Subject: unattended soft ice cream kiosk

Hello,

We sell vending machines from a catalogue to small operators in shopping centres and cinemas. They ask for a soft ice cream kiosk that needs no staff. It should freeze one milk mix and let a small robot figure carry a paper cup while it is filled. The buyer picks one of three thick sauces and one of two dry toppings, and takes the cup from a hatch. Passers-by should see the robot at work. We expect to sell 200 a year and can pay about 7,000 euros each to have it built.

A cup should be ready within 45 seconds. The robot must carry 0.3 kg. Our 150 ml cups measure 78 mm over the rim, 72 under it, 58 at the base and 58 high; they nest at 7 mm and come in packs of fifty. Please hold at least 100 cups and 7 litres of chilled mix. Every evening one person washes whatever the mix touches, without tools.

The kiosk stands free indoors, at up to 30 °C. Counting everything that sticks out, it may be 950 mm wide, 1.6 m deep and 2.3 m high. It must roll, and weigh no more than 240 kg. The socket gives 220 V, 50 Hz, and 3000 W at most.

The robot must stand still whenever a customer can reach in, and the closing hatch may press on a hand with 25 N at most. Opening a door onto moving parts must stop them. EN 60335-2-75 applies.

We supply the payment set: a note acceptor (bezel 87 x 104 mm, body 95 x 235, 110 deep), a coin acceptor (plate 62 x 122, 95 deep), a card terminal (82 x 100), and a 21.5 inch touch screen with a picture of 476 x 266.

Regards,
Purchasing

# The design

The robot's load is small: 0.3 kg is 3 N. What shapes this machine is the number of places that the cup must visit (two cup stacks, ice cream, toppings, sauces and the customer), the daily wash, and a 7,000 euro budget that 200 machines a year must meet without much tooling.

**Six stops on one circle**

My first thought is a three-axis gantry. Its horizontal slides would need about 320 mm of travel each way. It fits, but it puts two slides and their drives in the food space, where sauce drips. If I set all the stations on one circle, a swing and a lift do the same work with one axis fewer, and both drives can hang under a stainless deck. Of the robot, only a 28 mm column comes up through it, so the window shows a figure and neither of those drives. The cost aim favours this too.

The circle has a radius of 162 mm, about an axis 360 mm behind the door's face. Could the arm hand the cup straight out? That takes a reach of about 320 mm. The left wall of the frame is 332 mm from the axis, and half a cup takes 39 of that, so such an arm could not swing past it. The short arm stays, and a belt conveyor with rollers 188 mm apart carries the cup to the hatch. It also keeps the customer's hand away from the robot.

To reach 120 deg/s in 0.2 s, the swing accelerates at 10.5 rad/s². The cup gives 0.3 x 0.162² = 0.008 kg m², and the figure roughly 0.004, so it needs 0.12 N m. A size 17 stepper of 0.45 N m through 20 and 90 teeth holds 2.0 N m, and I count on 1.4 in motion. The cup's moment puts 3 x 162 / 67 = 7 N on each of the two 6805 bearings. They are chosen for the hollow column, whose 18 mm bore takes the gripper's cables.

The lift carries about 3.7 kg, or 36 N, over 150 mm. A stepper with a screw of 4 mm lead is good for 150 N: at one third efficiency that takes 150 x 4 / (2π x 0.33) = 290 N mm of the 450 that it holds at standstill, and the 36 N need only 70 at full speed, where a stepper is weaker. Without any friction, 36 N would turn the screw back with only 23 N mm, so I leave out a brake and rely on friction and the motor's detent.

The jaws close to a circle of 68 mm. The cup tapers from 72 to 58, so it hangs in them by its shape and needs no hard squeeze. A 16 mm gear motor turns one jaw through 12 and 24 teeth, and that jaw's hub turns the other.

**Freezing, and washing it every night**

A horizontal stainless barrel of 86 mm bore lies behind the robot, with the hopper above it, so mix falls in by itself. The hopper's air tube ends above 8 litres. A 750 W motor and a 7.5:1 worm reducer turn the beater at 187 rpm with 30 N m. At the 60 N m peak, the beater's 12 mm tang sees about 70 MPa in torsion. The eight 6 mm spokes that carry its flight see more: 60,000 / 35 / 8 = 214 N each, and 214 x 17.5 / 21 = 180 MPa in bending, not far below the 210 at which 304 yields. That takes equal shares for granted and leaves out fatigue at the welds. Both have to be worked out before release, and may call for thicker spokes.

A beater whose flight scrapes the wall would have to be machined true after welding. I use an open ribbon of 12 x 3 flat bar instead, standing 2 mm off the wall, and let four sprung acetal scrapers touch it. Bent and welded work can hold that.

The tang slides out of a socket that stays in the reducer. Four hand nuts free the acetal head, and a pull-out pin frees the piston. The agitator has a thumb screw, and its bridge and the lid have knurled nuts. The beater comes out forwards above the robot's head.

One compressor feeds the barrel's jacket and a coil under the hopper. Its condenser is sealed to the side vent, so hot air leaves the cabinet.

**Where the public reaches in**

The shutter could close downwards or upwards. Closing upwards, its own 5 N works against the drive: a current limit at 27 N leaves 22 N on a hand. It drops by 210 mm, to just below the sill, driven by a self-locking worm motor and a rack. The drivers of swing, lift and gripper have power only while the hatch is shut and the light curtain is clear. On a channel outside that circuit, only the controller would hold the gripper still. The front door and the left rear door, which holds the left front one shut, have switches that cut the supply of every drive.

When the power goes, a capacitor shuts the outlet, which takes up to 60 / 25 = 2.4 s. Inside the actuator it would move the piston behind an open door, so it sits in the electrical box and feeds the piston through a second contact in each of the two doors' switches. Between 24 and 18 V its 0.5 F give 0.5 x 0.5 x (24² - 18²) = 63 J, and the actuator's 20 W take 48 J in that time. The low door opens onto the covered electrical box.

The payment units are deeper than the 37 mm door. Two pods carry the note and coin acceptors 55 mm forward, so that the note unit ends 55 mm behind the door's face and the coin unit 40.

**Making two hundred a year**

The frame is sawn steel tube, mostly of 1.5 mm wall, welded and powder coated, with laser-cut panels of 1 to 1.5 mm to save mass. Roof, rear and side panels and side doors are 1.5 mm aluminium, about as stiff as 1 mm steel at half its weight. The left rear door's stiffener stays steel and is glued in, and so is a steel seat for the air filter's magnets. The sign is a closed box that bears nothing, so 1 mm aluminium will do. Each caster bearer is an 80 x 8 flat. With 600 N on a wheel that has swivelled inwards, 95 mm from the sill, the section through the bolt holes sees 600 x 95 / 683 = 83 MPa. If the floor leaves it on two wheels, that doubles and is still below 235.

Deck, trays and most of the freezer are 304 sheet, tube and bar. The gripper, shells and cup cams are printed in PA12, which needs no tools. Only the figure's foot and its two side discs are moulded, in ABS; the foot's walls have a degree of draft. Canisters, sauce pumps, linear guide, valves and most electrical units are bought.

Cables leave the electrical box through membrane plates. Those to the figure hang in loops below the column, for its 300 degrees of swing and the lift. Sauce runs in hoses under the deck to three steel spouts.

The deck is built up on a bench and lowered into the frame, then the freezer follows. Compressor, condenser, electrical box, low door and hatch come next, then the other doors and the sign. Rear panel and roof close it.

**Against the brief**

- Time, 45 s: to be tested. Moves take about 17 s (swing 5.7, lift 4.3, piston 4.8, hatch 2.1), which leaves 28 s for dispensing and the conveyor.
- Payload, 0.3 kg: met by the drives' torque and force; each jaw, 13 x 10 mm at its root, sees 1.5 x 148 / 217 = 1 MPa.
- Cups: met, 61 in each of two tubes. Mix: met, 8 litres.
- Washing without tools: met for the mix. Hopper and barrel are washed in place.
- Robot in view, three sauces, two toppings, rolling: met, by a 552 x 538 mm window with a clear shutter, three pumps, two canisters and four casters.
- Size: met. It is 861 mm wide from side handle to stop button, 1.44 m deep from note acceptor to the bend of the mains cord, and 2.05 m high.
- Mass, 240 kg: missed. My sum of the pieces is about 244 kg, still to be weighed. Compressor and beater drive alone are 32 kg. Roof, rear and side panels, side doors and sign are 26 kg of aluminium, where steel would be 56, at a price still to be worked out. The other 4 kg have to come out of the frame, and if they can't, we must ask the buyer whether a heavier machine will do. The model that follows doesn't have that lighter frame, and this holds up its release.
- Supply: met at rated loads. Motors and fan take 10.4 A, or 2.3 kW, and the 24 V supply about 0.4 kW. At the beater's peak, 30 N m more at 187 rpm would add at least 0.6 kW and pass 3000 W, so the inverter must be set to slow the beater there.
- Hatch force: 22 N by calculation, to be tested.
- Robot still during reach-in: met for powered moves. The circuit cuts swing, lift and gripper. Whether friction and detent then hold the lift up is still to be tested; if it sinks, it needs a brake.
- Drives stopped by doors: met. Every drive loses its supply, and the piston its capacitor too. How much ice cream then runs out if a door is opened in mid-draw has to be tested.
- 30 °C and EN 60335-2-75: to be tested.
- Payment set and screen: met. Both acceptors and the screen have their openings (88 x 105 mm for the note bezel, 37 x 91 for the coin unit's body, 476 x 266 for the picture), and the card terminal is screwed on over a cable hole.
- Cost: not costed; the sum must be set against the 7,000 euros before release. The two-axis robot, the open beater, and folding and printing in preference to moulds serve it.

Some weak spots stay open. Lift and swing have no encoders, so a lost step shows only at the next homing; trial runs with a full cup must show whether any are lost, and if so, encoders are needed. A 200 N pull at the front door's lower free corner may open it by about 6 mm, an estimate to be tested. Two of the eight door-stay eyelets sit about 27 degrees off their pull, and need a load test or turning into line with it. The refrigerant, R404A, has been barred from new stationary refrigeration in the EU since 2020, and a price in euros and an EN standard point there. Unless the buyer names a market that allows it, the machine needs another refrigerant, with a compressor and valves to match, before release.

design.py (build123d, millimetres) builds the pieces and their assembly, and ends with product, the parts list, where each made piece names the folder of its shop programs. Its other words: bodies: what moves as one, the first standing still; joins: how the copies of a body hold; joints: a tree, each at 0 in the pose drawn; stops: copies that meet at the end of a range; couples: gears, screws, belts and cables; cables: drawn only; order: each copy with the way it comes from, and how far; show: about six seconds of the product at work; yearly: how many are made in a year; spec: the ratings, loads, sizes and flows of such a product; drives: what moves each axis; tools: tool points with their payload; tolerances: datums, sizes and fits that matter, by piece. Part 1 of 6:

FILE: design.py
"""Soft ice cream kiosk: a swinging, lifting cup robot, its stations, the freezer and the cabinet.

Each unit (cabinet, robot, conveyor, dropper, toppings, freezer, electrical box) has a frame of its own,
and its pieces are built in that frame.
"""
import math
from functools import cache
from typing import NamedTuple

from build123d import *

CUT = Mode.SUBTRACT
UP, DOWN, LEFT, RIGHT, FRONT, BACK = (0, 0, 1), (0, 0, -1), (-1, 0, 0), (1, 0, 0), (0, -1, 0), (0, 1, 0)
CABINET = Location()
PITCH = {2: 0.4, 3: 0.5, 4: 0.7, 5: 0.8, 6: 1.0, 8: 1.25}
CLEARANCE = {2: 2.4, 2.9: 3.2, 3: 3.4, 4: 4.5, 4.2: 4.6, 5: 5.5, 6: 6.6, 8: 9.0}
PILOT = {2.9: 2.3, 4.2: 3.3}
SHEET_SCREW, PLASTIC_SCREW = "TAPPING 4.2x9.5", "TAPPING 2.9x9.5"
SECURITY_SCREW, COACH_BOLT = "SECURITY 4.2x9.5", "COACH M4x12"  # where the public can reach the heads


class Fixing(NamedTuple):
    """A set of like screws: the way their heads face, their seats in a unit's frame, and the depth of a nut, if any."""
    screw: str
    way: tuple
    points: list
    units: list = [CABINET]
    bodies: list = ["frame"]
    nut: float = 0


FIXINGS = {}  # set screws and the screws of motors go in with thread locker


def at(origin, z_dir=UP, x_dir=None):
    return Plane(origin=origin, z_dir=z_dir, x_dir=x_dir).location


def spread(first, last, count):
    return [first + (last - first) * k / (count - 1) for k in range(count)]


def both(half, middle=0):
    return middle - half, middle + half


def polar(radius, angle):
    return radius * math.cos(math.radians(angle)), radius * math.sin(math.radians(angle))


def meshed(turn, teeth, toward, mate_teeth):
    """How far a gear's mate, which lies at the angle `toward`, is turned so that their teeth interlock."""
    return toward + 180 - (180 - (toward - turn) * teeth) / mate_teeth


# ---------------------------------------------------------------- cabinet
WIDTH, DEPTH, HEIGHT = 800, 1269.5, 1800.5
BASE, SILL_H, TOP_RAIL_H, SECTION = 125, 25, 70, 30
FACE, DOOR_W, DOOR_D = 40, 724, 37
MID = DOOR_W / 2
SILL_TOP, TOP, REAR = BASE + SILL_H, HEIGHT - 1.5, DEPTH - 1.5
RAIL_UNDER = TOP - TOP_RAIL_H
POST_D, WIDE_POST = 60, 80
BAY = (FACE + POST_D, REAR - POST_D)  # between the posts, along either side
INNER = (SECTION, WIDTH - SECTION)
PLINTH_TOP, LIP_Z = BASE + 30, (1628, 1634)
BEARER_W, BEARER_T, BEARER_Y, CASTER_X, CASTER_BOLTS, FLOOR_T = 80, 8, (200, 1130), (90, 710), (36, 28), 1.2
FLOOR = BASE + BEARER_T + FLOOR_T
LONG_RAIL_Z, SHELF_T, CROSS_Y = 550, 2, (620, 850, 1140)
RAIL_TOP = LONG_RAIL_Z + SECTION
SHELF = RAIL_TOP + SHELF_T
PANEL_T, FIXED_T, PANEL_D, GAP = 1.5, 1.5, 20, 4  # sheet of the side doors and of the fixed panels
HEAD_ROOM, UPPER_FLANGE = 5, 1  # each door stands on its lower bush; the 4 left over its upper one take up the welded frame's +-3
PANEL_Z, LEFT_Z = (SILL_TOP + 3, RAIL_UNDER - 3.5), (SILL_TOP + 3, RAIL_UNDER - HEAD_ROOM)
LEFT_SEAM, RIGHT_SEAM, LOW_SEAM = 668, 625, (579, 584)
LOW_Z = (PANEL_Z[0], LOW_SEAM[0] - HEAD_ROOM)
STRIP_X = (WIDTH - PANEL_D - 3, WIDTH - PANEL_D)
MULLION_T, CAM_T, LATCH_PLAY = 8, 4, 0.6
CATCH = SECTION - MULLION_T  # depth of the left mullion
SLOT_W, SLOT_PITCH = 6, 15.5
LEFT_VENTS, RIGHT_VENT = [(849, 915.5), (1069.5, 915.5)], (892, 796)
PIVOT_IN, PIVOT_OFF, SIDE_SWING, STAY_EARLY = 11, 19, 123, 5
FRONT_PIVOT, FRONT_SWING, STOP_RADIUS, STOP_ANGLE = (10, 17), 110, 12, -40
STOP_PIN = tuple(a + b for a, b in zip(FRONT_PIVOT, polar(STOP_RADIUS, STOP_ANGLE)))
LEFT_PIVOTS = [(PIVOT_IN, BAY[0] + PIVOT_OFF), (PIVOT_IN, BAY[1] - PIVOT_OFF)]
LOW_PIVOT = (WIDTH - PIVOT_IN, BAY[1] - PIVOT_OFF)
HINGE_PIN_D, PIN_SEAT, BUSH_D = 6, 5.97, 8.5
HINGE_BUSH = [(3.05, -3), (6, -3), (6, 0), (BUSH_D / 2 + 0.05, 0), (BUSH_D / 2 + 0.05, 3.5), (3.8, 4), (3.05, 4)]
UPPER_BUSH = [(r, max(z, -UPPER_FLANGE)) for r, z in HINGE_BUSH]
UPPER_PIN_L, PANEL_PIN_L, SHORT_PIN_L = 90, 80, 24  # a door's upper pin stands 18 or more out of the frame
DOOR_Z, DOOR_T = (PLINTH_TOP + 3, LIP_Z[0] - HEAD_ROOM), 1.5
HINGE_RELIEF = (12, DOOR_D - 2 * DOOR_T)  # the hinge corner is cut back, and passes the post by 3
RIDER = (676, 12)  # the glide on which the shut door's free edge rides
EDGE_STIFFENER = Pos(DOOR_W - DOOR_T - SECTION, DOOR_T, DOOR_Z[0] + 6)
KEEPER_T, KEEPER_Y = 3, DOOR_T + SECTION + 1
BUMPERS = [(x, DOOR_Z[1] - 13) for x in (MID, 690)]
SEAL_W, RAIL_SEAL_D, SEAL_D, TAPE_FREE = 20, 39, 45, 1.35  # foam is drawn at its free size; tape is so many times as thick as its gap
GASKET_T, FILTER_D, FILTER_FRAME = (4.5, 8), 14, 12  # the thicker tape lies behind the hinge corner
FILTER = ((LEFT_VENTS[0][0] - 100, LEFT_VENTS[1][0] + 100), both(225, LEFT_VENTS[0][1]))  # inside the left rear door, over both fields of slots
FILTER_SEAT = (PANEL_T, PANEL_T + 1)  # steel, for the filter's magnets
FILTER_MAGNETS = [(y, z) for y in (FILTER[0][0] + FILTER_FRAME / 2, FILTER[0][1] - FILTER_FRAME / 2) for z in spread(FILTER[1][0] + 25, FILTER[1][1] - 25, 3)]
HINGE_PLATE_T, STIFFENER = 4, Pos(PANEL_T, LEFT_SEAM + 16, PANEL_Z[0] + 8)
VENT_FOOT, VENT_LUG_T, VENT_PINS = LOW_SEAM[1] + 1, 5, [(WIDTH - PIVOT_IN, y) for y in (730, 1120)]
VENT_LUGS = [Pos(*pin, VENT_FOOT) for pin in VENT_PINS]  # the shut low door covers their screws
HINGES = [(FRONT_PIVOT, DOOR_Z), *((pivot, LEFT_Z) for pivot in LEFT_PIVOTS), (LOW_PIVOT, LOW_Z)]
LOWER_BUSHES, UPPER_BUSHES = ([at((*pivot, zs[end]), way) for pivot, zs in HINGES] for end, way in enumerate((UP, DOWN)))
HANDLES = [at((678, 0, 936), FRONT, RIGHT), at((0, 734, 980), LEFT, FRONT)]
LOW_LOCK = at((WIDTH, 665, 357), RIGHT, BACK)
FRONT_CAM_DEPTH, CAM_DEPTH, LOCK_CAM_DEPTH, CAM_REACH = KEEPER_Y + KEEPER_T + LATCH_PLAY, SECTION + LATCH_PLAY, PANEL_D + 3 + LATCH_PLAY, 36
CAMS = [HANDLES[0] * Pos(0, 0, -FRONT_CAM_DEPTH), HANDLES[1] * Pos(0, 0, -CAM_DEPTH), LOW_LOCK * Pos(0, 0, -LOCK_CAM_DEPTH) * Rot(0, 0, 180)]
STOP_BOX = at((WIDTH, 197, 1308), RIGHT, BACK)
GLAND, PLUG = at((700, DEPTH, 230), BACK), at((560, 1230, 19), LEFT, FRONT)

POSTS = {"front left": Pos(0, FACE, BASE), "front right": Pos(WIDTH - WIDE_POST, FACE, BASE)}
REAR_POSTS = [Pos(x, BAY[1], BASE) for x in (0, INNER[1])]
SILLS = [Pos(x, BAY[0], BASE) for x in (0, INNER[1])]
TOP_RAILS = [Pos(x, BAY[0], RAIL_UNDER) for x in (0, INNER[1])]
REAR_RAILS = [Pos(SECTION, REAR - SECTION, z) for z in (BASE, TOP - SILL_H)]
LONG_RAILS = [Pos(SECTION, FACE + 30, LONG_RAIL_Z), Pos(INNER[1] - SECTION, BAY[0], LONG_RAIL_Z)]
BEARERS = [Pos(WIDTH / 2, y, BASE) for y in BEARER_Y]
CASTERS = [Pos(x, y, BASE) for y in BEARER_Y for x in CASTER_X]
PLINTH = Pos(2, 0, BASE)
SIDE_DOORS = ["left front door", "left rear door", "low door"]
SIDE_PIVOTS = [(*LEFT_PIVOTS[0], 1), (*LEFT_PIVOTS[1], -1), (*LOW_PIVOT, -1)]  # and the way to the free edge
DOOR_EARTHS = [Pos(x, y + 56 * way, PANEL_Z[0]) for x, y, way in SIDE_PIVOTS]
DOOR_STAYS = [Pos(x, y + 300 * way, z) for (x, y, way), z in zip(SIDE_PIVOTS, (LEFT_Z[1], LEFT_Z[1], LOW_Z[1]))]
FRONT_EARTH, FRONT_STAY = (70, 22, DOOR_Z[0]), (330, 0, 1592)
LUG_T = 0.8
FLOOR_EARTHS = [(60, 130), (60, 1200), (740, 1200)]
MULLION_Y = (LEFT_SEAM - 6, LEFT_SEAM + 44)
MULLION_ANCHOR = at((CATCH + MULLION_T / 2, MULLION_Y[1], 1700), BACK)
STAY_ANCHORS = [Pos(560, FACE + 17, LIP_Z[0] - 32), Pos(755, 700, LONG_RAIL_Z), Pos(24, 520, RAIL_UNDER)]
STAY_TAILS = {"front door": [(25, 205), (150, 135)], "left front door": [(25, 270), (25, 305)],  # length and aim of a stay's end at the frame and at the shut door
              "left rear door": [(25, 115), (25, 55)], "low door": [(80, 65), (25, 100)]}
DOOR_LEADS, WALL_LEADS = [(52, 20), (44, 20), (660, 15)], [(787, 197), (792, 140)]  # where leads pierce the seals of the food space
FIXINGS |= {
    "casters": Fixing("ISO7380 M8x10", DOWN, [(x, y, -3) for x in both(CASTER_BOLTS[0]) for y in both(CASTER_BOLTS[1])], CASTERS),
    "roof": Fixing(SECURITY_SCREW, UP, [(x, y, HEIGHT) for x in (15, WIDTH - 15) for y in spread(160, 1148, 4)] + [(WIDTH / 2, FACE + 17, HEIGHT)]),
    "rear panel": Fixing(SECURITY_SCREW, BACK, [(x, DEPTH, z) for x in (15, WIDTH - 15) for z in spread(200, 1720, 5)]),
    "tall panel": Fixing(SHEET_SCREW, LEFT, [(STRIP_X[0], y, z) for y in (160, 560) for z in (PANEL_Z[0] + 11, PANEL_Z[1] - 11)]),
    "vent panel": Fixing("ISO7380 M4x12", DOWN, [(0, 0, -VENT_LUG_T)], VENT_LUGS),
    "front handle": Fixing("ISO7380 M4x8", DOWN, [(0, y, -DOOR_T) for y in (-45, -105)], HANDLES[:1], ["front door"]),
    "side handle": Fixing("ISO7380 M4x8", DOWN, [(0, y, -PANEL_T) for y in (-45, -105)], HANDLES[1:], ["left rear door"]),
    "latch cams": Fixing("ISO7380 M5x10", DOWN, [(0, 0, -CAM_T)], CAMS, ["front latch", "side latch", "low latch"]),
    "stop box": Fixing("ISO7380 M4x8", DOWN, [(x, 0, -FIXED_T) for x in both(30)], [STOP_BOX]),
    "door earths": Fixing("STUD M4x10", DOWN, [(0, 0, 0)], DOOR_EARTHS, SIDE_DOORS, PANEL_T + LUG_T),
    "door stays": Fixing("STUD M4x10", UP, [(0, 0, 0)], DOOR_STAYS, SIDE_DOORS, PANEL_T),
    "front earth": Fixing("STUD M4x10", DOWN, [FRONT_EARTH], bodies=["front door"], nut=DOOR_T + LUG_T),
    "front stay": Fixing("STUD M4x12", FRONT, [FRONT_STAY], bodies=["front door"], nut=DOOR_T),
    "floor earths": Fixing("STUD M4x10", DOWN, [(*spot, FLOOR - FLOOR_T) for spot in FLOOR_EARTHS], nut=FLOOR_T + LUG_T),
    "mullion anchor": Fixing("ISO7380 M4x8", UP, [(0, 0, 0)], [MULLION_ANCHOR]),
    "stay anchors": Fixing(SHEET_SCREW, DOWN, [(0, 0, 0)], STAY_ANCHORS),
}


# ---------------------------------------------------------------- front door and sign
SCREEN_X, SCREEN_Z = (88, 564), (1283, 1549)  # 21.5 inch panel
SCREEN = at((sum(SCREEN_X) / 2, DOOR_T, sum(SCREEN_Z) / 2), BACK, LEFT)
WINDOW_X, WINDOW_Z, WINDOW_R, PANE_T = both(276, MID), (644, 1182), 18, 5
PANE_BACK = DOOR_T + PANE_T
CLAMPS = [*(Pos(MID, PANE_BACK, z) for z in (WINDOW_Z[0] - 12, WINDOW_Z[1] + 12)),
          *(Pos(x, PANE_BACK, sum(WINDOW_Z) / 2) * Rot(0, 90, 0) for x in (WINDOW_X[0] - 14, WINDOW_X[1] + 14))]
HATCH_Z, HATCH_W, HATCH_H = 850, 138, 188
BEZEL = Pos(MID, 0, HATCH_Z)
BEZEL_W, BEZEL_H, BEZEL_R, BEZEL_T, BEZEL_EDGE = 193, 240, 30, 20, 8
BEZEL_FACE, INLAY, INLAY_T, SLEEVE_T = DOOR_T - BEZEL_T, (168, 212, 16), 3, 3
PODS = [Pos(x, 0, 434) for x in both(192, MID)]
POD_W, POD_H, POD_D, POD_R, POD_T = 176, 320, 55, 15, 1.2
NOTE_ACCEPTOR, COIN_ACCEPTOR = at((MID - 192, -POD_D, 518), FRONT, RIGHT), at((MID + 192, -POD_D, 508), FRONT, RIGHT)
NOTE_BEZEL, NOTE_FLANGE, NOTE_BODY = (87, 104), (124, 116, 3), (95, 235, 110)  # flange and body with its down-stacker
CARD_READER = at((632, 0, 1453), FRONT, RIGHT)
SPEAKER = at((MID, DOOR_T, 280), BACK, LEFT)
SIGN_FRONT, SIGN_T, SIGN_W, SIGN_UNDER = -17, 1, 806, 1638
SIGN = [(SIGN_W, SIGN_UNDER, 24), (SIGN_W, 1872, 14), (782, 1887, 11), (803, 1910, 12), (796, 1936, 11), (808, 1958, 20), (797, 1992, 11), (815, 2016, 14),
        (790, 2046, 30), (748, 2060, 28), (726, 2031, 11), (708, 2026, 11), (698, 2008, 11), (678, 2003, 11), (668, 1984, 11), (648, 1975, 14),
        (632, 1919.5, 14), (300, 1987, 984), (0, 1860, 18), (0, SIGN_UNDER, 24)]
CONE = [(712, 1816, 6), (757, 1872, 3), (767, 1868, 4), (773, 1898, 3), (786, 1906, 10), (784, 1944, 3), (797, 1962, 12), (783, 1992, 3), (802, 2010, 14), (779, 2040, 20),
        (742, 2042, 20), (729, 2017, 3), (711, 2015, 10), (705, 1995, 3), (686, 1992, 10), (681, 1974, 3), (663, 1970, 10), (657, 1946, 3), (645, 1932, 5), (653, 1920, 3), (637, 1856, 8)]
CONE_GROOVES = [[(648, 1944), (778, 1892)], [(677, 1980), (700, 1938, 60), (742, 1908)], [(702, 2001), (735, 1945, 120), (790, 1899)], [(726, 2023), (755, 1970, 90), (791, 1940)]]
CONE_T, CONE_LAMP = 20, at((718, SIGN_FRONT, 1925), FRONT, (1, 0, -0.5))
CONE_GROOVE, LAMP_POCKET = (4, 3), 9
SIGN_SPOTS = [(x, z) for x in (120, 630) for z in (1670, 1750)]
SIGN_LEAD, WIDE_WAY, NARROW_WAY = (690, 1710), 18, 10  # cable holes
PLUNGER = 55.5
DOOR_SWITCHES, LAMP_SWITCHES = ([Pos(x, DOOR_T + PLUNGER, LIP_Z[0] - 32), at((PANEL_T + PLUNGER, y, SHELF), DOWN, BACK)] for x, y in ((650, 760), (610, 800)))
FIXINGS |= {
    "pane": Fixing("STUD M4x16", FRONT, [(x, -PANE_BACK, 0) for x in spread(-255, 255, 4)], CLAMPS, ["front door"], PANE_BACK + 1.5),
    "screen": Fixing("STUD M4x12", DOWN, [(x, y, -DOOR_T) for x in both(200) for y in both(160)], [SCREEN], ["front door"], DOOR_T + 2),
    "computer": Fixing("ISO7380 M4x8", UP, [(x, y, 42) for x in both(50) for y in both(50)], [SCREEN], ["front door"]),  # VESA 100
    "speaker": Fixing("STUD M4x12", DOWN, [(x, 0, -DOOR_T) for x in both(48)], [SPEAKER], ["front door"], DOOR_T + 2),
    "bezel": Fixing("ISO7380 M3x16", BACK, [(x, PANE_BACK + 5, z) for x in both(85) for z in spread(-85, 85, 3)], [BEZEL], ["front door"]),
    "card reader": Fixing("ISO7380 M4x8", DOWN, [(x, y, -DOOR_T) for x in both(24) for y in both(35)], [CARD_READER], ["front door"]),
    "note acceptor": Fixing("STUD M4x12", UP, [(x, y, 0) for x in both(56) for y in both(40)], [NOTE_ACCEPTOR], ["front door"], POD_T + NOTE_FLANGE[2]),
    "coin acceptor": Fixing(COACH_BOLT, UP, [(x, y, 3) for x in both(25) for y in both(53)], [COIN_ACCEPTOR], ["front door"], 3 + POD_T),
    "coin box": Fixing("STUD M4x12", FRONT, [(x, -POD_D, -25) for x in both(30)], PODS[1:], ["front door"], 2 * POD_T),
    "door switch": Fixing("TAPPING 2.9x19", DOWN, [(x, -6, -14) for x in both(10)], DOOR_SWITCHES + LAMP_SWITCHES),
    "sign": Fixing("ISO7380 M5x12", BACK, [(x, FACE + 1.5, z) for x, z in SIGN_SPOTS]),
}


# ---------------------------------------------------------------- robot: lift and swing under the deck, figure above it
DECK, DECK_T, DECK_X, DECK_Y, DECK_LIP = 667, 2, (2 * SECTION, WIDTH - 2 * SECTION), (128, 571), 22
AXIS_Y, REACH = 360, 162
ROBOT = Pos(MID, AXIS_Y, 0)
STATIONS = {"conveyor": 0, "front dropper": -54, "rear dropper": -104, "jam": 58, "funnel": 100, "nozzle": 180}
LIFT_RANGE, SWING_RANGE, GRIP_RANGE, LEAD = (-10, 140), (-110, 190), (0, 8), 4
HEAD_PLATE_Z, FOOT_PLATE_Z = (DECK - DECK_T - 10, DECK - DECK_T), (386, 394)
LIFT_PLATE_X, LIFT_PLATE_Y = (-80, 40), (58, 68)
CARRIAGE_Z = (HEAD_PLATE_Z[0] - LIFT_RANGE[1] - 74, HEAD_PLATE_Z[0] - LIFT_RANGE[1])
CARRIAGE_Y, MOTOR_PLATE_Z = (-24, 42), (CARRIAGE_Z[0] - 5, CARRIAGE_Z[0])
SCREW_X, SCREW_L, NUT_FLANGE = -58, 240, 3.5  # the screw's top is free, so that it follows the nut
SWING_TEETH, PINION_TEETH = 90, 20
SWING_MOTOR_X = (SWING_TEETH + PINION_TEETH) / 2
GEAR_Z, COLUMN_Z, COLUMN_D, COLUMN_BORE, SEAT_D = CARRIAGE_Z[0] - 28, (411, 738), 28, 18, 25
BEARING_D, BEARING_W = 37, 7  # 6805
SWING_SEAT, LEAD_IN = BEARING_D - 0.02, 0.5  # N7
CARRIAGE_HALF, CARRIAGE_BORE, CARRIAGE_FOOT, BUSH_SEAT = 30, 33, 16, 36
LIFT_MOTOR, SWING_MOTOR = ROBOT * Pos(SCREW_X, 0, FOOT_PLATE_Z[0]), ROBOT * at((SWING_MOTOR_X, 0, MOTOR_PLATE_Z[1]), DOWN, RIGHT)
SWING_PINION = ROBOT * Pos(SWING_MOTOR_X, 0, GEAR_Z + 4) * Rot(0, 0, meshed(0, SWING_TEETH, 0, PINION_TEETH))
LEAD_NUT, BUFFER = ROBOT * Pos(SCREW_X, 0, MOTOR_PLATE_Z[0] - NUT_FLANGE), ROBOT * Pos(SCREW_X, 34, FOOT_PLATE_Z[1])
PLATE_MIDDLE, DOWEL_L, DOWEL_SEAT, DOWEL_SLIP = sum(LIFT_PLATE_Y) / 2, 12, 3.98, 4.02
HEAD_DOWELS, FOOT_DOWELS = ([(x, PLATE_MIDDLE) for x in xs] for xs in ((-72, 30), both(17, SCREW_X)))
RAIL_DOWELS = [(-23, z) for z in (420, 620)]  # the rail's edge lies against them
LIFT_DOWELS = [*(ROBOT * Pos(*spot, z - DOWEL_L / 2) for spots, z in ((HEAD_DOWELS, HEAD_PLATE_Z[0]), (FOOT_DOWELS, FOOT_PLATE_Z[1])) for spot in spots),
               *(ROBOT * at((x, LIFT_PLATE_Y[0] - 2.5, z), BACK) for x, z in RAIL_DOWELS)]
SWING_BEARINGS = [ROBOT * Pos(0, 0, z) for z in (CARRIAGE_Z[0], CARRIAGE_Z[1] - BEARING_W)]
SEAT_L, COLUMN_L = CARRIAGE_Z[1] - COLUMN_Z[0], COLUMN_Z[1] - COLUMN_Z[0]
COLUMN = [(COLUMN_BORE / 2 + 1, 0), (12, 0), (SEAT_D / 2 - 0.005, 0.8), (SEAT_D / 2 - 0.005, SEAT_L - BEARING_W - 1),  # slides through spacer and lower bearing
          (SEAT_D / 2 + 0.004, SEAT_L - BEARING_W), (SEAT_D / 2 + 0.004, SEAT_L), (COLUMN_D / 2, SEAT_L), (COLUMN_D / 2, COLUMN_L - 0.8),
          (COLUMN_D / 2 - 0.8, COLUMN_L), (COLUMN_BORE / 2 + 1, COLUMN_L), (COLUMN_BORE / 2, COLUMN_L - 1), (COLUMN_BORE / 2, 1)]
SPACER_BORE, SPACER_L = 25.6, CARRIAGE_Z[1] - CARRIAGE_Z[0] - 2 * BEARING_W
SPACER = [(SPACER_BORE / 2, 0), (COLUMN_D / 2, 0), (COLUMN_D / 2, SPACER_L), (SPACER_BORE / 2, SPACER_L)]
GEAR_FACE = (12, 20)
SWING_GEAR = [(13, 0), (19.5, 0), (20, 0.5), (20, GEAR_FACE[0]), *((SWING_TEETH / 2 + 1, z) for z in GEAR_FACE), (14.25, GEAR_FACE[1]), (14.25, 28), (13, 28), (12.52, 27.5), (12.52, 0.5)]
HOME_R, HOME_W, HOME_DEPTH, HOME_ANGLES = 35, 12, 4, (-80, 30)  # the pocket lies under the sensor at every swing below 0, so the way home is known
BUSH_COLLAR = (40, 3)  # lies between the lift head and the deck
DECK_BUSH = [(14.6, -12), (17.4, -12), (17.97, -11), (17.97, -5), (20, -5), (20, -2.1), (18, -2.1), (18, 4), (17, 5), (15.4, 5), (14.6, 4)]  # a drip collar, 0.6 clear of the column
NEMA_17 = [(x, y) for x in both(15.5) for y in both(15.5)]
LIFT_SENSOR, SWING_SENSOR = ROBOT * at((-60, LIFT_PLATE_Y[0], 428), FRONT, RIGHT), ROBOT * Pos(0, -HOME_R, GEAR_Z + GEAR_FACE[1] + 1)
SENSOR_T, FLAG_GAP, LIFT_FLAG_T = 8, 1.5, 2
LIFT_FLAG = (both(16, SCREW_X), (22, LIFT_PLATE_Y[0] - SENSOR_T - FLAG_GAP), (MOTOR_PLATE_Z[1] - 16, MOTOR_PLATE_Z[1] + LIFT_FLAG_T))  # covers the sensor from home down to the buffer
APRON_T, APRON_TOP, APRON_WAY = 1, 604, (80, 90)  # the top of its flanges, and the door cable's hole

FIGURE_Y, FOOT_Z, HIP, SHOULDER = 10, 684, 724, 822
BODY_HALF, BODY_Y, SKIN = 50, (-30, 52), 2.5
FOOT_D, LEG_D, LEG_TOP = 124, 45, HIP - 6.5
FRAME_HALF, FRAME_TOP, JAW_Z = 36, 810.5, (800, 810)
JAW_TEETH, GRIP_TEETH, JAW_PIVOT, JAW_PIN_SEAT = 24, 12, (12, -14), 4.97
GRIP_MOTOR_AT = (-JAW_PIVOT[0], JAW_PIVOT[1] + (JAW_TEETH + GRIP_TEETH) / 2)
GRIP_MOTOR = ROBOT * Pos(*GRIP_MOTOR_AT, 794)
GRIP_PINION = ROBOT * Pos(*GRIP_MOTOR_AT, JAW_Z[0]) * Rot(0, 0, meshed(0, JAW_TEETH, 90, GRIP_TEETH))
GRIP_PINION_PROFILE = [(1.9, 0), (GRIP_TEETH / 2 + 1, 0), (GRIP_TEETH / 2 + 1, JAW_Z[1] - JAW_Z[0]), (1.51, JAW_Z[1] - JAW_Z[0]), (1.51, 0.4)]
CUP_RIM, CUP_TOP, CUP_FOOT, CUP_H, CUP_PITCH, CUP_GRIP = 78, 72, 58, 58, 7, 34
DISC_AT, DISC_D = (12, 770), 84
HEAD_W, HEAD_H, HEAD_R, HEAD_Y, EYE_X, EYE_Z = 104, 76, 26, (-25, 57), 21, -5
HEAD_Z = SHOULDER + 2 + HEAD_H / 2
HEAD = ROBOT * Pos(0, 0, HEAD_Z)
EYE_BOARD, EYE_BOARD_SIZE, EYE_BOARD_HOLES = HEAD * at((0, -13, 0), FRONT, RIGHT), (72, 40), [(x, -12) for x in both(29)]
EYE_PLUG, NECK_WAY = (0, -14), (8, 12)
SIDE_DISCS, CREST = [ROBOT * at((side * BODY_HALF, *DISC_AT), (side, 0, 0), BACK) for side in (-1, 1)], HEAD * Pos(0, 0, HEAD_H / 2)
MAGNET_SEAT, MAGNET_T, CREST_MAGNET = 6.1, 3, (0, 5)  # discs and crest lift off the screws that they hide
MAGNETS = [place * turn for place in (*SIDE_DISCS, CREST * Pos(*CREST_MAGNET)) for turn in (Rot(180, 0, 0), Location())]
CHEST_FACE = BODY_Y[0] - 7
FIXINGS |= {
    "deck": Fixing(SHEET_SCREW, UP, [(x, y, RAIL_TOP + DECK_T) for x in (DECK_X[0] - 13, DECK_X[1] + 13) for y in (160, 260, 520)]),
    "lift": Fixing("ISO7380 M5x10", UP, [(-70, -22, DECK), (30, -20, DECK), (-36, 44, DECK), (30, 44, DECK)], [ROBOT]),
    "lift head": Fixing("ISO4762 M5x16", UP, [(x, PLATE_MIDDLE, HEAD_PLATE_Z[1] - 5.5) for x in (-60, 10)], [ROBOT]),
    "lift foot": Fixing("ISO4762 M5x16", DOWN, [(x, PLATE_MIDDLE, FOOT_PLATE_Z[0]) for x in both(8, SCREW_X)], [ROBOT]),
    "lift rail": Fixing("ISO4762 M4x12", FRONT, [(x, LIFT_PLATE_Y[0] - 5, z) for x in both(11.5) for z in (420, 540, 620)], [ROBOT]),  # MGW15 rail
    "carriage": Fixing("ISO4762 M4x20", FRONT, [(x, CARRIAGE_Y[1] - CARRIAGE_FOOT, z) for x in both(22.5) for z in both(17.5, sum(CARRIAGE_Z) / 2)], [ROBOT], ["lift"]),  # MGW15H block
    "motor plate": Fixing("ISO7380 M4x12", DOWN, [(x, y, MOTOR_PLATE_Z[0]) for x in both(23) for y in (-17, 35)], [ROBOT], ["lift"]),
    "lift motor": Fixing("ISO4762 M3x12", UP, [(x, y, 8) for x, y in NEMA_17], [LIFT_MOTOR]),
    "swing motor": Fixing("ISO7380 M3x8", UP, [(x, y, 5) for x, y in NEMA_17], [SWING_MOTOR], ["lift"]),
    "lead nut": Fixing("ISO7380 M3x8", UP, [(0, y, NUT_FLANGE + 5) for y in both(8)], [LEAD_NUT], ["lift"]),
    "buffer": Fixing("ISO4762 M4x12", DOWN, [(0, 0, -8)], [BUFFER]),
    "swing gear front": Fixing("ISO4026 M5x8", FRONT, [(0, -20.5, GEAR_Z + 6)], [ROBOT], ["swing"]),
    "swing gear side": Fixing("ISO4026 M5x8", LEFT, [(-20.5, 0, GEAR_Z + 6)], [ROBOT], ["swing"]),
    "swing pinion": Fixing("ISO4026 M3x5", FRONT, [(0, -7, 4)], [SWING_PINION], ["swing pinion"]),
    "lift sensor": Fixing("ISO4762 M3x14", DOWN, [(0, 0, -10)], [LIFT_SENSOR]),
    "lift flag": Fixing("ISO7380 M3x8", UP, [(x, 30, LIFT_FLAG[2][1]) for x in both(11, SCREW_X)], [ROBOT], ["lift"]),
    "foot": Fixing("TAPPING 2.9x19", DOWN, [(x, FIGURE_Y, LEG_TOP - SKIN) for x in both(26)], [ROBOT], ["swing"]),
    "column": Fixing("ISO7380 M4x20", BACK, [(0, 30, COLUMN_Z[1] - 7)], [ROBOT], ["swing"]),
    "grip motor": Fixing("ISO4762 M2x5", UP, [(x, 0, 3) for x in both(5.5)], [GRIP_MOTOR], ["swing"]),
    "grip pinion": Fixing("ISO4026 M3x5", BACK, [(0, 6, 10)], [GRIP_MOTOR], ["grip pinion"]),
    "chest": Fixing("TAPPING 2.9x19", FRONT, [(x, CHEST_FACE, 815.5) for x in both(25)], [ROBOT], ["swing"]),
    "left shell": Fixing(PLASTIC_SCREW, LEFT, [(-FRAME_HALF - 3, y, DISC_AT[1]) for y in (0, 24)], [ROBOT], ["swing"]),
    "right shell": Fixing(PLASTIC_SCREW, RIGHT, [(FRAME_HALF + 3, y, DISC_AT[1]) for y in (0, 24)], [ROBOT], ["swing"]),
    "head": Fixing("TAPPING 2.9x25", UP, [(x, 25, SHOULDER + 2 + SKIN) for x in both(16)], [ROBOT], ["swing"]),
    "eye board": Fixing(PLASTIC_SCREW, UP, [(x, y, 1.6) for x, y in EYE_BOARD_HOLES], [EYE_BOARD], ["swing"]),
}


# ---------------------------------------------------------------- conveyor, tunnel and hatch
BELT_TOP, BELT_T, ROLLER_D, ROLLER_Y, BELT_X = 766, 1.5, 30, (66, 254), (3.5, 51.5)
CONVEYOR = Pos(MID, 0, BELT_TOP - BELT_T - ROLLER_D / 2)
RAIL_IN, RAIL_T, DRUM_CAP, DRUM_LEAD, RIB_T = 52, 12, 3, -9, 1  # the rib lies lower than the loaded belts
CONVEYOR_RAIL = [(48, -27, 3), (225, -27, 20), (272, -12, 6), (272, 16, 6), (235, 26.5, 20), (48, 26.5, 3)]
DRUM, IDLER = (CONVEYOR * at((-RAIL_IN, y, 0), RIGHT, BACK) for y in ROLLER_Y[::-1])
IDLER_PROFILE = [(5.05, 0.5), (14.2, 0.5), (15, 1.5), (15, 2 * RAIL_IN - 1.5), (14.2, 2 * RAIL_IN - 0.5), (5.05, 2 * RAIL_IN - 0.5)]
TUNNEL_IN, TUNNEL_T, TUNNEL_Y, TUNNEL_Z = 79, 5, (FACE, 140), (706, 950)
LEGS = [Pos(x, TUNNEL_Y[1] + TUNNEL_T + 10, DECK) for x in both(100, MID)]
CURTAIN_Y, CURTAIN_HALF, CURTAIN_CAP, CURTAIN_LEAD_Z = 128, 58, 16, 742
CURTAIN_Z = CONVEYOR.position.Z + CONVEYOR_RAIL[-1][1] + 4 + CURTAIN_HALF  # the field begins 4 above the rails
CURTAINS = [at((MID + side * TUNNEL_IN, CURTAIN_Y, CURTAIN_Z), (-side, 0, 0), (0, -side, 0)) for side in (-1, 1)]
TUNNEL_FLOOR, TUNNEL_FLOOR_L = Pos(MID, 47, 721) * Rot(-6, 0, 0), 92  # it falls from under the belts' nose to the serving tray
SERVING_TRAY = (both(85, MID), (116, 166), (DECK, DECK + 22))  # holds one cupful
HATCH_STROKE, SHUTTER_Y, SHUTTER_HALF, GUIDE_D = 210, (42.5, 45.5), 74, 20
SOFT_EDGE, FLAG_Z, HATCH_PLATE_T, HATCH_FOOT, HATCH_FLOAT = 8, 555, 2, 165, 2  # the hatch hangs from the deck, as the tunnel stands on it
SHUTTER_Z = (HATCH_FOOT + HATCH_STROKE, TUNNEL_Z[1] - SOFT_EDGE)
HATCH_PLATE_Y, HATCH_PINION_Z, RACK_L, RACK_H = FACE + GUIDE_D, 415, 245, 12
HATCH_MOTOR = at((MID + PINION_TEETH / 2, HATCH_PLATE_Y + 2, HATCH_PINION_Z), FRONT, RIGHT)
HATCH_PINION = HATCH_MOTOR * Pos(0, 0, 2.2)
RACK, RACK_GAPS = Pos(MID, SHUTTER_Y[1], HATCH_PINION_Z), range(-5, 72)
FLAG = Pos(MID - 35, SHUTTER_Y[1], FLAG_Z)
HATCH_SENSORS = [at((FLAG.position.X, HATCH_PLATE_Y, z), FRONT, RIGHT) for z in (FLAG_Z - HATCH_STROKE, FLAG_Z)]
FIXINGS |= {
    "rail left": Fixing("ISO7380 M4x20", LEFT, [(-RAIL_IN - RAIL_T, y, 0) for y in ROLLER_Y], [CONVEYOR]),
    "rail right": Fixing("ISO7380 M4x20", RIGHT, [(RAIL_IN + RAIL_T, y, 0) for y in ROLLER_Y], [CONVEYOR]),
    "bed left": Fixing("TAPPING 4.2x22", LEFT, [(-RAIL_IN - RAIL_T - 2, y, -3) for y in (178, 212)], [CONVEYOR]),
    "bed right": Fixing("TAPPING 4.2x22", RIGHT, [(RAIL_IN + RAIL_T + 2, y, -3) for y in (178, 212)], [CONVEYOR]),
    "stand": Fixing("ISO7380 M4x12", UP, [(x, 195, DECK + 2) for x in both(40, MID)], nut=2 + DECK_T),
    "legs": Fixing("ISO7380 M5x12", DOWN, [(0, 0, -DECK_T)], LEGS),
    "shield": Fixing("ISO7380 M4x30", FRONT, [(0, -10 - TUNNEL_T, z) for z in (36, 68)], LEGS, nut=20 + TUNNEL_T),
    "curtains": Fixing("ISO7380 M3x10", DOWN, [(0, y, -TUNNEL_T) for y in both(64)], CURTAINS),
    "hatch plate": Fixing(SHEET_SCREW, BACK, [(x, DECK_Y[0] + DECK_T, LONG_RAIL_Z + 12) for x in spread(*both(70, MID), 3)]),
    "guides": Fixing(PLASTIC_SCREW, BACK, [(x, HATCH_PLATE_Y + 2, z) for x in both(SHUTTER_HALF, MID) for z in (190, 375, 560)]),
    "tunnel left": Fixing("TAPPING 2.9x13", LEFT, [(MID - TUNNEL_IN - TUNNEL_T, FACE + 13, z) for z in (735, 925)]),
    "tunnel right": Fixing("TAPPING 2.9x13", RIGHT, [(MID + TUNNEL_IN + TUNNEL_T, FACE + 13, z) for z in (735, 925)]),
    "rack": Fixing("ISO7380 M3x10", FRONT, [(-6.5, -3, z) for z in (0, 105, 210)], [RACK], ["hatch"]),
    "flag": Fixing("ISO7380 M3x8", FRONT, [(x, -3, 0) for x in both(9)], [FLAG], ["hatch"]),
    "hatch motor": Fixing("ISO7380 M3x6", UP, [(x, y, 2) for x in both(9) for y in (-9, 24)], [HATCH_MOTOR]),
    "hatch pinion": Fixing("ISO4026 M3x5", BACK, [(0, 7.5, 3)], [HATCH_PINION], ["hatch pinion"]),
    "hatch sensors": Fixing("ISO7380 M3x6", DOWN, [(0, 0, -2)], HATCH_SENSORS),
}


def station(name):
    """The place of a station on the robot's circle, at floor level."""
    return ROBOT * Pos(*polar(REACH, STATIONS[name] - 90))


def pinion_profile(teeth, bore, hub, wide):
    return [(bore / 2 + 0.4, 0), (6.6, 0), (7, 0.4), (7, hub), (teeth / 2 + 1, hub), (teeth / 2 + 1, hub + wide), (bore / 2 + 0.01, hub + wide), (bore / 2 + 0.01, 0.4)]


SWING_PINION_PROFILE, HATCH_PINION_PROFILE = pinion_profile(PINION_TEETH, 5, 8, 8), pinion_profile(PINION_TEETH, 6, 6.5, 7)


# ---------------------------------------------------------------- cup droppers
DROPPER_Z, DROPPER_T, HOUSING_R, HOUSING_H, THROAT = 943, 3, 75, 38, 82
DROPPER_TURN = (STATIONS["front dropper"] + STATIONS["rear dropper"]) / 2 - 90
DROPPER_PLATE = ROBOT * Pos(0, 0, DROPPER_Z) * Rot(0, 0, DROPPER_TURN)
DROPPERS = [station(name) * Pos(0, 0, DROPPER_Z) * Rot(0, 0, DROPPER_TURN) for name in ("front dropper", "rear dropper")]
DROPPER_POSTS = [Pos(123, 190, DECK), Pos(86, 430, DECK)]
RING_TEETH, CAM_TEETH, DRIVE_TEETH = 92, 16, 32
CAM_CIRCLE, DRIVE_AT, CAM_ANGLES = (RING_TEETH + CAM_TEETH) / 2, (RING_TEETH + DRIVE_TEETH) / 2, (45, 135, 225, 315)
CAM_CORE, CAM_LEDGE, CAM_Z, KNIFE_TOP, RING_Z = 14, 17.5, -31, 17.5, -8
LEDGE_TOP = KNIFE_TOP - CUP_PITCH + 1  # the knife comes back 1 mm under the second rim
POST_FOOT, FOOT_REACH = (30, 8), 70
DRIVE_POCKET = (DRIVE_TEETH + 4, 18)
CUP_CAMS = [unit * Pos(*polar(CAM_CIRCLE, a), CAM_Z) * Rot(0, 0, a + 180) for unit in DROPPERS for a in CAM_ANGLES]
CUP_MOTORS = [unit * at((DRIVE_AT, 0, DROPPER_T), DOWN, RIGHT) for unit in DROPPERS]
CUP_PINIONS = [unit * Pos(DRIVE_AT, 0, RING_Z - 8) * Rot(0, 0, meshed(45, RING_TEETH, 0, DRIVE_TEETH)) for unit in DROPPERS]
CUP_PINION = pinion_profile(DRIVE_TEETH, 4, 8, 6)
RING_GEAR = [(42.1, 0), (RING_TEETH / 2 + 1, 0), (RING_TEETH / 2 + 1, 7), (42.1, 7)]
COLLAR = [(40, RING_Z), (41.5, RING_Z), (42, RING_Z + 0.5), (42, DROPPER_T), (48, DROPPER_T), (48, 30.5), (47.5, 31), (45.6, 31), (45.15, 30.5), (45.15, 11), (41.5, 11), (40, 9)]
GUIDE_RING = [(THROAT / 2, 0), (48, 0), (50, 2), (50, 20), (THROAT / 2, 20)]
CUP_TUBE = (90, 3, 400)
FIXINGS |= {
    "dropper posts": Fixing("ISO7380 M5x20", DOWN, [(0, 0, -DECK_T - POST_FOOT[1])], DROPPER_POSTS),
    "dropper plate": Fixing("ISO7380 M5x12", UP, [(0, 0, DROPPER_Z + DROPPER_T - DECK)], DROPPER_POSTS),
    "housing": Fixing("ISO7380 M4x12", UP, [(0, -59, DROPPER_T), (0, 59, DROPPER_T), (-61, 0, DROPPER_T)], DROPPERS),
    "guide ring": Fixing("TAPPING 2.9x32", DOWN, [(0, y, -HOUSING_H - 20) for y in both(45.5)], DROPPERS),
    "cup motor": Fixing("ISO7380 M3x6", UP, [(0, y, DROPPER_T) for y in both(8.5)], CUP_MOTORS),
    "cup pinion": Fixing("ISO4026 M3x5", FRONT, [(0, -6.5, 4)], CUP_PINIONS, ["front cup pinion", "rear cup pinion"]),
}


# ---------------------------------------------------------------- toppings and jam
TOPPINGS = station("funnel")
TOPPING_POSTS = [TOPPINGS * Pos(128, y, DECK) for y in both(62)]
TOPPING_SHELF_Z, AUGER_Z, CANISTER_X, FUNNEL_ARM_Z = 1056, 1085, (63, 178), 972
CANISTERS = [TOPPINGS * Pos(0, y, AUGER_Z) for y in both(35)]
AUGER_MOTORS = [unit * at((186, 0, 0), LEFT, FRONT) for unit in CANISTERS]
FUNNEL, FUNNEL_T, FUNNEL_Z = [(18, 0), (21, 0, 1.5), (21, 24, 5), (50, 43, 45), (60, 67)], 0.8, 949
SPOUT_D, SPOUT_R, SPOUT_RUN, SPOUT_Z, SPOUT_TIP = 8, 18, 120, (629, 966), 928
SUCTION_HOSE, DELIVERY_HOSE = (10, 14), (SPOUT_D, 11)  # bore and outside: sauce of 3 Pa s at 1.8 ml/s takes 0.25 bar to draw and 1.1 bar to deliver
SPOUT_BLOCK = station("jam") * Rot(0, 0, -16) * Pos(SPOUT_RUN, 0, DECK - DECK_T)
SPOUTS = [SPOUT_BLOCK * Pos(0, y, SPOUT_Z[0] - DECK + DECK_T) for y in (-12, 0, 12)]
PUMP_WALL, PUMPS = 480, [at((x, 480, 605), FRONT, RIGHT) for x in (500, 570, 640)]
PUMP_OUTLETS = [pump * at((15, -30, 15), BACK, UP) for pump in PUMPS]
HOSE_LAP, CLAMP_D, CLAMP_W, CLAMP_EAR = 10, 11.2, 5, (4, 3)  # the closed band squeezes the hose's wall by a quarter
BOTTLES = [Pos(570, y, FLOOR) for y in (150, 265, 380)]
DRIP_TRAY, NOZZLE_TRAY, TRAY_T = ((466, 600), (225, 450), (DECK, 750)), (both(98, MID), (450, 542), (DECK, 712)), 1
DECK_WAYS = [(232, 150), (492, 150), (MID, 245), (95, 320), (700, 500)]  # cable holes

FIXINGS |= {
    "topping posts": Fixing("ISO7380 M5x20", DOWN, [(0, 0, -DECK_T - POST_FOOT[1])], TOPPING_POSTS),
    "post feet": Fixing("ISO7380 M5x10", UP, [(FOOT_REACH, 0, 0)], DROPPER_POSTS + TOPPING_POSTS),
    "topping shelf": Fixing("ISO7380 M5x12", UP, [(0, 0, TOPPING_SHELF_Z + 2 - DECK)], TOPPING_POSTS),
    "funnel arm": Fixing("ISO7380 M4x30", LEFT, [(-12, 0, FUNNEL_ARM_Z - DECK - 14)], TOPPING_POSTS, nut=22),
    "auger motors": Fixing("ISO7380 M3x6", UP, [(0, y, 2) for y in both(14)], AUGER_MOTORS),
    "canisters": Fixing("ISO7380 M4x8", DOWN, [(160, 0, TOPPING_SHELF_Z - AUGER_Z)], CANISTERS),
    "spout block": Fixing("ISO7380 M4x12", UP, [(0, y, DECK_T) for y in both(25)], [SPOUT_BLOCK]),
    "spouts": Fixing("ISO4026 M4x6", LEFT, [(-SPOUT_D / 2 - 6, y, -8) for y in (-12, 0, 12)], [SPOUT_BLOCK]),
    "pump bracket": Fixing(SHEET_SCREW, UP, [(x, PUMP_WALL + 20, DECK) for x in (535, 605)]),
    "pumps": Fixing("ISO7380 M4x12", UP, [(0, y, 3) for y in both(28)], PUMPS, nut=5),
}


# ---------------------------------------------------------------- freezer: all but its head
FREEZER_Y, BARREL_Z, PISTON_Y, DRAW_STROKE = 573, 995, AXIS_Y + REACH - 573, 60
FREEZER = Pos(MID, FREEZER_Y, BARREL_Z)
WALL_HALF, WALL_Z, REAR_WALL_Y = 150, (SHELF - BARREL_Z, 305), 330
BARREL_D, BARREL_BORE, BARREL_L, JACKET_D, JACKET_Y, FEED_Y = 90, 86, 290, 100, (10, 240), 265
SPIRAL_D, SPIRAL_Y, SPIRAL_PITCH, SPIRAL_TURNS = 2, 11.5, 25, 9  # the wire makes the jacket one 23 x 2 channel round the barrel
SPIRAL_R, STUB_Y = (BARREL_D + SPIRAL_D) / 2, [SPIRAL_Y + SPIRAL_PITCH * turns for turns in (0.5, SPIRAL_TURNS - 0.5)]
HEAD_STUDS = [(x, 52) for x in both(60)] + [(x, -54) for x in both(53)]
FREEZER_HEAD = [(-70, -80, 22), (70, -80, 22), (80, 20, 60), (80, 85, 20), (-80, 85, 20), (-80, 20, 60)]
HEAD_D, PORT_D, PORT_Z, PISTON_D, PISTON_Z = 62, 18, -32, 28.2, (-45, 108)
HEAD_RIB, HEAD_GROOVE, HEAD_LEAD_IN, HEAD_SPIGOT = 18, (93.6, 102.4, 2.3), 1, (BARREL_BORE - 0.2, 4)
NOZZLE_SEAT, NOZZLE_STEP, NOZZLE_BORE, STAR_Z = 24, PISTON_Z[0] - 3, 18, (-90, -87)
NOSE_Z, FORK_W, FORK_Z, PISTON_PIN_Z = STAR_Z[1] + 0.5, 12.2, 88, 99  # the shut nose sweeps the nozzle clear; the open fork lets the head slide off
PISTON = FREEZER * Pos(0, PISTON_Y, 0)
PISTON_GROOVES = (NOSE_Z + 4, 5)  # the nose's ring shuts the nozzle, and neither ring touches the port's edge


def seal_groove(radius, z):
    """Takes a 3 mm cord, squeezed by a sixth."""
    return [(radius, z - 1.8), (radius - 2.4, z - 1.8), (radius - 2.4, z + 1.8), (radius, z + 1.8)]


PISTON_PROFILE = [(0, NOSE_Z), (8.3, NOSE_Z), (8.9, NOSE_Z + 0.6), *seal_groove(8.9, PISTON_GROOVES[0]), (8.9, PISTON_Z[0]), (13.4, PISTON_Z[0]), (14, PISTON_Z[0] + 0.5),
                  *seal_groove(14, PISTON_GROOVES[1]), (14, 60), (10, 64), (10, PISTON_Z[1] - 0.5), (9.5, PISTON_Z[1]), (0, PISTON_Z[1])]
NOZZLE = [(0, STAR_Z[0]), (10.5, STAR_Z[0]), (NOZZLE_SEAT / 2 + 0.05, -84), (NOZZLE_SEAT / 2 + 0.05, NOZZLE_STEP), (14, NOZZLE_STEP), (14, PISTON_Z[0]), (NOZZLE_BORE / 2 + 0.7, PISTON_Z[0]),
          (NOZZLE_BORE / 2, PISTON_Z[0] - 2), (NOZZLE_BORE / 2, STAR_Z[1]), (0, STAR_Z[1])]
NOZZLE_STAR = [(*polar(9.5, 30 * k), 0.9) if k % 2 else polar(4.8, 30 * k) for k in range(12)]
ACTUATOR, BRACKET_T = PISTON * at((0, 0, 190), DOWN, RIGHT), 4

# Size 050 worm reducer: flange 160, four holes on 130, register 110 H8, hollow shaft 25 H8 with a key 8 x 7
DRIVE_FACE, FLANGE_T, REGISTER_D, BOLT_CIRCLE, HOLLOW_D = REAR_WALL_Y + 3, 10, 110, 130, 25
WORM_Y = DRIVE_FACE + 89
HOLLOW_Y, KEY_Y, KEY_W, KEY_Z = both(46, WORM_Y), both(25, WORM_Y), 8, (8.5, 15.5)
CAP_D, CAP_STEP, CAP_END, DRAIN_D, DRAIN_Y = 96, REAR_WALL_Y - BARREL_L - 10, DRIVE_FACE - BARREL_L + 4, 10, 306
REAR_CAP = [(BARREL_D / 2 + 0.6, -3), (CAP_D / 2, -3), (CAP_D / 2, CAP_STEP), (REGISTER_D / 2 - 0.03, CAP_STEP), (REGISTER_D / 2 - 0.03, CAP_END - 0.8), (REGISTER_D / 2 - 0.8, CAP_END),
            (41, CAP_END), (40, CAP_END - 1), (40, 8), (13, 8), (13, 0), (BARREL_D / 2 + 0.1, 0), (BARREL_D / 2 + 0.1, -2.5)]
CORE_D, CORE_Y, JOURNAL_D, TANG_Y, TANG_T = 35, (HEAD_SPIGOT[1] + 0.5, BARREL_L - 6), 24.9, (350, 368), 12
BEATER_SHAFT = [(0, -11), (5.4, -11), (5.9, -10.5), (5.9, CORE_Y[0]), (CORE_D / 2, CORE_Y[0]), (CORE_D / 2, CORE_Y[1]), (JOURNAL_D / 2, CORE_Y[1]),
                (JOURNAL_D / 2, TANG_Y[1] - 1.5), (JOURNAL_D / 2 - 1.5, TANG_Y[1]), (0, TANG_Y[1])]
SOCKET_D, SOCKET_Y, SOCKET_SLOT = 45, (TANG_Y[0] - 10, HOLLOW_Y[1] - 1), (TANG_T + 0.2, TANG_Y[1] + 0.3)
DRIVE_SOCKET = [(13.5, SOCKET_Y[0]), (SOCKET_D / 2 - 0.5, SOCKET_Y[0]), (SOCKET_D / 2, SOCKET_Y[0] + 0.5), (SOCKET_D / 2, HOLLOW_Y[0]), (HOLLOW_D / 2 - 0.01, HOLLOW_Y[0]),
                (HOLLOW_D / 2 - 0.01, SOCKET_Y[1] - 1), (HOLLOW_D / 2 - 1, SOCKET_Y[1]), (0, SOCKET_Y[1]), (0, TANG_Y[0] + 1), (12.5, TANG_Y[0] + 1), (12.5, SOCKET_Y[0] + 1)]
FLIGHT, FLIGHT_GAP, HELIX_Y, HELIX_PITCH, HELIX_TURNS = (12, 3), 2, 6, 72, 3.75  # an open ribbon on spokes; only the sprung scrapers touch the wall
HELIX_R = (BARREL_BORE - FLIGHT[0]) / 2 - FLIGHT_GAP
BEATER_SPOKES = [FREEZER * Pos(0, HELIX_Y + HELIX_PITCH * angle / 360, 0) * Rot(0, angle, 0) for angle in range(45, round(360 * HELIX_TURNS), 180)]
SCRAPER_L, SCRAPER_STEP, SCRAPER_FOOT, BEATER_PIN_D, BEATER_PIN_Z = 61, 60, 31, 6, (10, 37)
SCRAPERS = [FREEZER * Pos(0, y, 0) * Rot(0, 180 + 360 * (y - HELIX_Y) / HELIX_PITCH, 0) for y in (8 + SCRAPER_L / 2 + SCRAPER_STEP * k for k in range(4))]  # between the flights
SCRAPER_PINS, SCRAPER_SPRING = both(18), (0.8, 8.5, 17)  # wire, outside, free length: 4.5 N each
BEATER_PINS = [place * Pos(0, y, 0) for place in SCRAPERS for y in SCRAPER_PINS]

HOPPER_HALF, HOPPER_Y, HOPPER_Z, HOPPER_T, HOPPER_R = 100, (42, 305), 120, 1.2, 20
CASING_HALF, CASING_Z, CASING_T = 130, (-80, WALL_Z[1] - 4), 0.8
LINE_D, COIL_R, COIL_Y, COIL_TAIL = 8, 24, (75, FEED_Y), (REAR_WALL_Y - 30, -100)  # the centres of its turns, and the y and z of its tails' ends
COIL_X, COIL_Z = [COIL_R * k for k in (-3, -1, 1, 3)], HOPPER_Z - LINE_D / 2
TOP_PLATE_Z = (WALL_Z[1], WALL_Z[1] + 1.5)
BRIDGE_TOP, BRIDGE_HALF, BRIDGE_Y = TOP_PLATE_Z[1] + 2, 130, (HOPPER_Y[0] - 8, 135)
LID_T, LID_Y, LID_SEAL_T = 1, (BRIDGE_Y[1] - 15, HOPPER_Y[1] + 15), 2.5  # the lid laps over the bridge and the hopper's rim
BRIDGE_STUDS, LID_STUDS = ([(x, y) for x in both(118)] for y in (95, 230))
AGITATOR_MOTOR, AGITATOR_L = FREEZER * at((0, 95, BRIDGE_TOP), DOWN, RIGHT), 170
AGITATOR_SHAFT = [(3.01, 3), (5.5, 3), (6, 3.5), (6, AGITATOR_L), (0, AGITATOR_L), (0, 18), (3.01, 18)]
AIR_TUBE = [(6, -22), (8, -22), (8.4, -21), (8.4, 0), (11, 0), (11, 4), (8.4, 6), (8.4, 60), (8, 60.5), (6, 60.5)]
LEVEL_PROBE, PROBE_WAY = FREEZER * at((60, 80, TOP_PLATE_Z[1]), DOWN, RIGHT), (60, 64)
NOZZLE_SENSOR, LENS_Z = FREEZER * at((0, 2, -172), BACK, LEFT), -180  # no cup, no draw

COMPRESSOR, CONDENSER, CONDENSER_HALF = Pos(165, 1040, SHELF), Pos(730, RIGHT_VENT[0], SHELF), 45
FAN = CONDENSER * at((-CONDENSER_HALF, 0, 212), LEFT, FRONT)
VALVE_Z, SOLENOID_Z, BRANCH_X = -165, -265, (COIL_X[-1], 122)  # the hopper's branch and the barrel's
DRIER, REGULATOR, PRESSURE_SWITCH, BYPASS = (FREEZER * at((x, REAR_WALL_Y, z), FRONT, RIGHT) for x, z in ((28, SOLENOID_Z), (COIL_X[0], VALVE_Z), (-118, VALVE_Z), (-38, VALVE_Z)))
ACCUMULATOR = (0, -106, 258)  # its inlet, on the compressor
EXPANSION_VALVES, SOLENOIDS = ([FREEZER * at((x, REAR_WALL_Y, z), FRONT, RIGHT) for x in BRANCH_X] for z in (VALVE_Z, SOLENOID_Z))
CONDENSATE_PAN = FREEZER * Pos(0, REAR_WALL_Y - 90, WALL_Z[0])
BULKHEAD_X, BULKHEAD_Z, BULKHEAD_T = (INNER[0] + 3, INNER[1] - 3), (SHELF + 0.5, TOP - 6), 1
SEAL_Y, SEAL_Z = (FREEZER_Y + BULKHEAD_T, FREEZER_Y + BULKHEAD_T + SEAL_W), (RAIL_TOP - 2 - SEAL_W, RAIL_TOP - 2)  # on the bulkhead's flanges and the long rails
UV_LAMP = at((MID, FREEZER_Y - 1, 1420), FRONT, RIGHT)
FIXINGS |= {
    "freezer front feet": Fixing("ISO7380 M6x16", UP, [(x, 25, WALL_Z[0] + 2) for x in both(110)], [FREEZER], nut=2 + SHELF_T),
    "freezer rear feet": Fixing("ISO7380 M6x16", UP, [(x, REAR_WALL_Y + 25, WALL_Z[0] + 3) for x in both(120)], [FREEZER], nut=3 + SHELF_T),
    "barrel flange": Fixing("ISO7380 M5x10", FRONT, [(x, 0, 0) for x in both(88)], [FREEZER]),
    "reducer": Fixing("STUD M8x25", FRONT, [(x, REAR_WALL_Y, z) for x, z in (polar(BOLT_CIRCLE / 2, 45 * k) for k in (3, 5, 7, 1))], [FREEZER], nut=3 + FLANGE_T),
    "drive socket": Fixing("ISO7380 M8x12", BACK, [(0, HOLLOW_Y[1] + 2.5, 0)], [FREEZER], ["beater"]),
    "head studs": Fixing("ROD M8x90", FRONT, [(x, -80, z) for x, z in HEAD_STUDS], [FREEZER]),
    "top plate front": Fixing(SHEET_SCREW, UP, [(x, 22, TOP_PLATE_Z[1]) for x in both(120)], [FREEZER]),
    "top plate rear": Fixing("ISO7380 M4x12", UP, [(x, REAR_WALL_Y + 24, TOP_PLATE_Z[1]) for x in both(120)], [FREEZER], nut=4.5),
    "bridge": Fixing("STUD M4x10", DOWN, [(*spot, TOP_PLATE_Z[0]) for spot in BRIDGE_STUDS + LID_STUDS], [FREEZER]),
    "agitator motor": Fixing("ISO7380 M3x6", UP, [(0, y, 2) for y in both(14)], [AGITATOR_MOTOR]),
    "agitator": Fixing("DIN653 M3x6", FRONT, [(0, -8.5, 13)], [AGITATOR_MOTOR], ["agitator"]),
    "level probe": Fixing("ISO7380 M3x6", DOWN, [(0, 0, -2)], [LEVEL_PROBE]),
    "nozzle sensor": Fixing("ISO7380 M3x6", DOWN, [(0, 0, -2)], [NOZZLE_SENSOR]),
    "actuator": Fixing("ISO7380 M4x12", UP, [(x, 0, BRACKET_T) for x in both(13)], [ACTUATOR]),
    "actuator bracket": Fixing("TAPPING 4.2x13", FRONT, [(x, -BRACKET_T, z) for x in both(28) for z in (208, 262)], [FREEZER]),
    "bulkhead": Fixing(SHEET_SCREW, FRONT, [(x, -1, z) for x in both(125) for z in (-180, 250)], [FREEZER]),
    "bulkhead foot": Fixing(SHEET_SCREW, UP, [(x, FREEZER_Y - 19, DECK + 1) for x in (120, 680)]),
    "uv lamp": Fixing("ISO7380 M4x8", DOWN, [(x, 0, -1) for x in both(120)], [UV_LAMP]),
    "compressor": Fixing("ISO7380 M6x25", UP, [(x, y, 12) for x in both(85) for y in both(35)], [COMPRESSOR], nut=12 + SHELF_T),
    "condenser": Fixing("ISO7380 M6x16", UP, [(-15, y, 2) for y in both(222)], [CONDENSER], nut=2 + SHELF_T),
    "fan": Fixing("ISO7380 M4x8", UP, [(x, y, 2) for x in both(150) for y in both(150)], [FAN]),
    "valves": Fixing("ISO7380 M4x8", DOWN, [(0, 0, -3)], [DRIER, REGULATOR, PRESSURE_SWITCH, BYPASS, *EXPANSION_VALVES, *SOLENOIDS]),
}


# ---------------------------------------------------------------- electrical box, behind the low door
BOX_SIZE, BOX_T, BOX_LIP, COVER_FOOT = (460, 395, 128), 1.2, 14, 20  # the sill closes what lies below the cover
BOX = at((640, 690, FLOOR), RIGHT, BACK)
BACK_PLATE = BOX * Pos(0, 0, BOX_T)
DIN_RAIL, DIN_L = BACK_PLATE * Pos(185, 335, 0), 334
SAFETY_RELAY, BREAKER, CONTACTOR, PLC, TERMINALS = (DIN_RAIL * Pos(x, 0, 0) for x in (133, 90, 47, -50, -135))
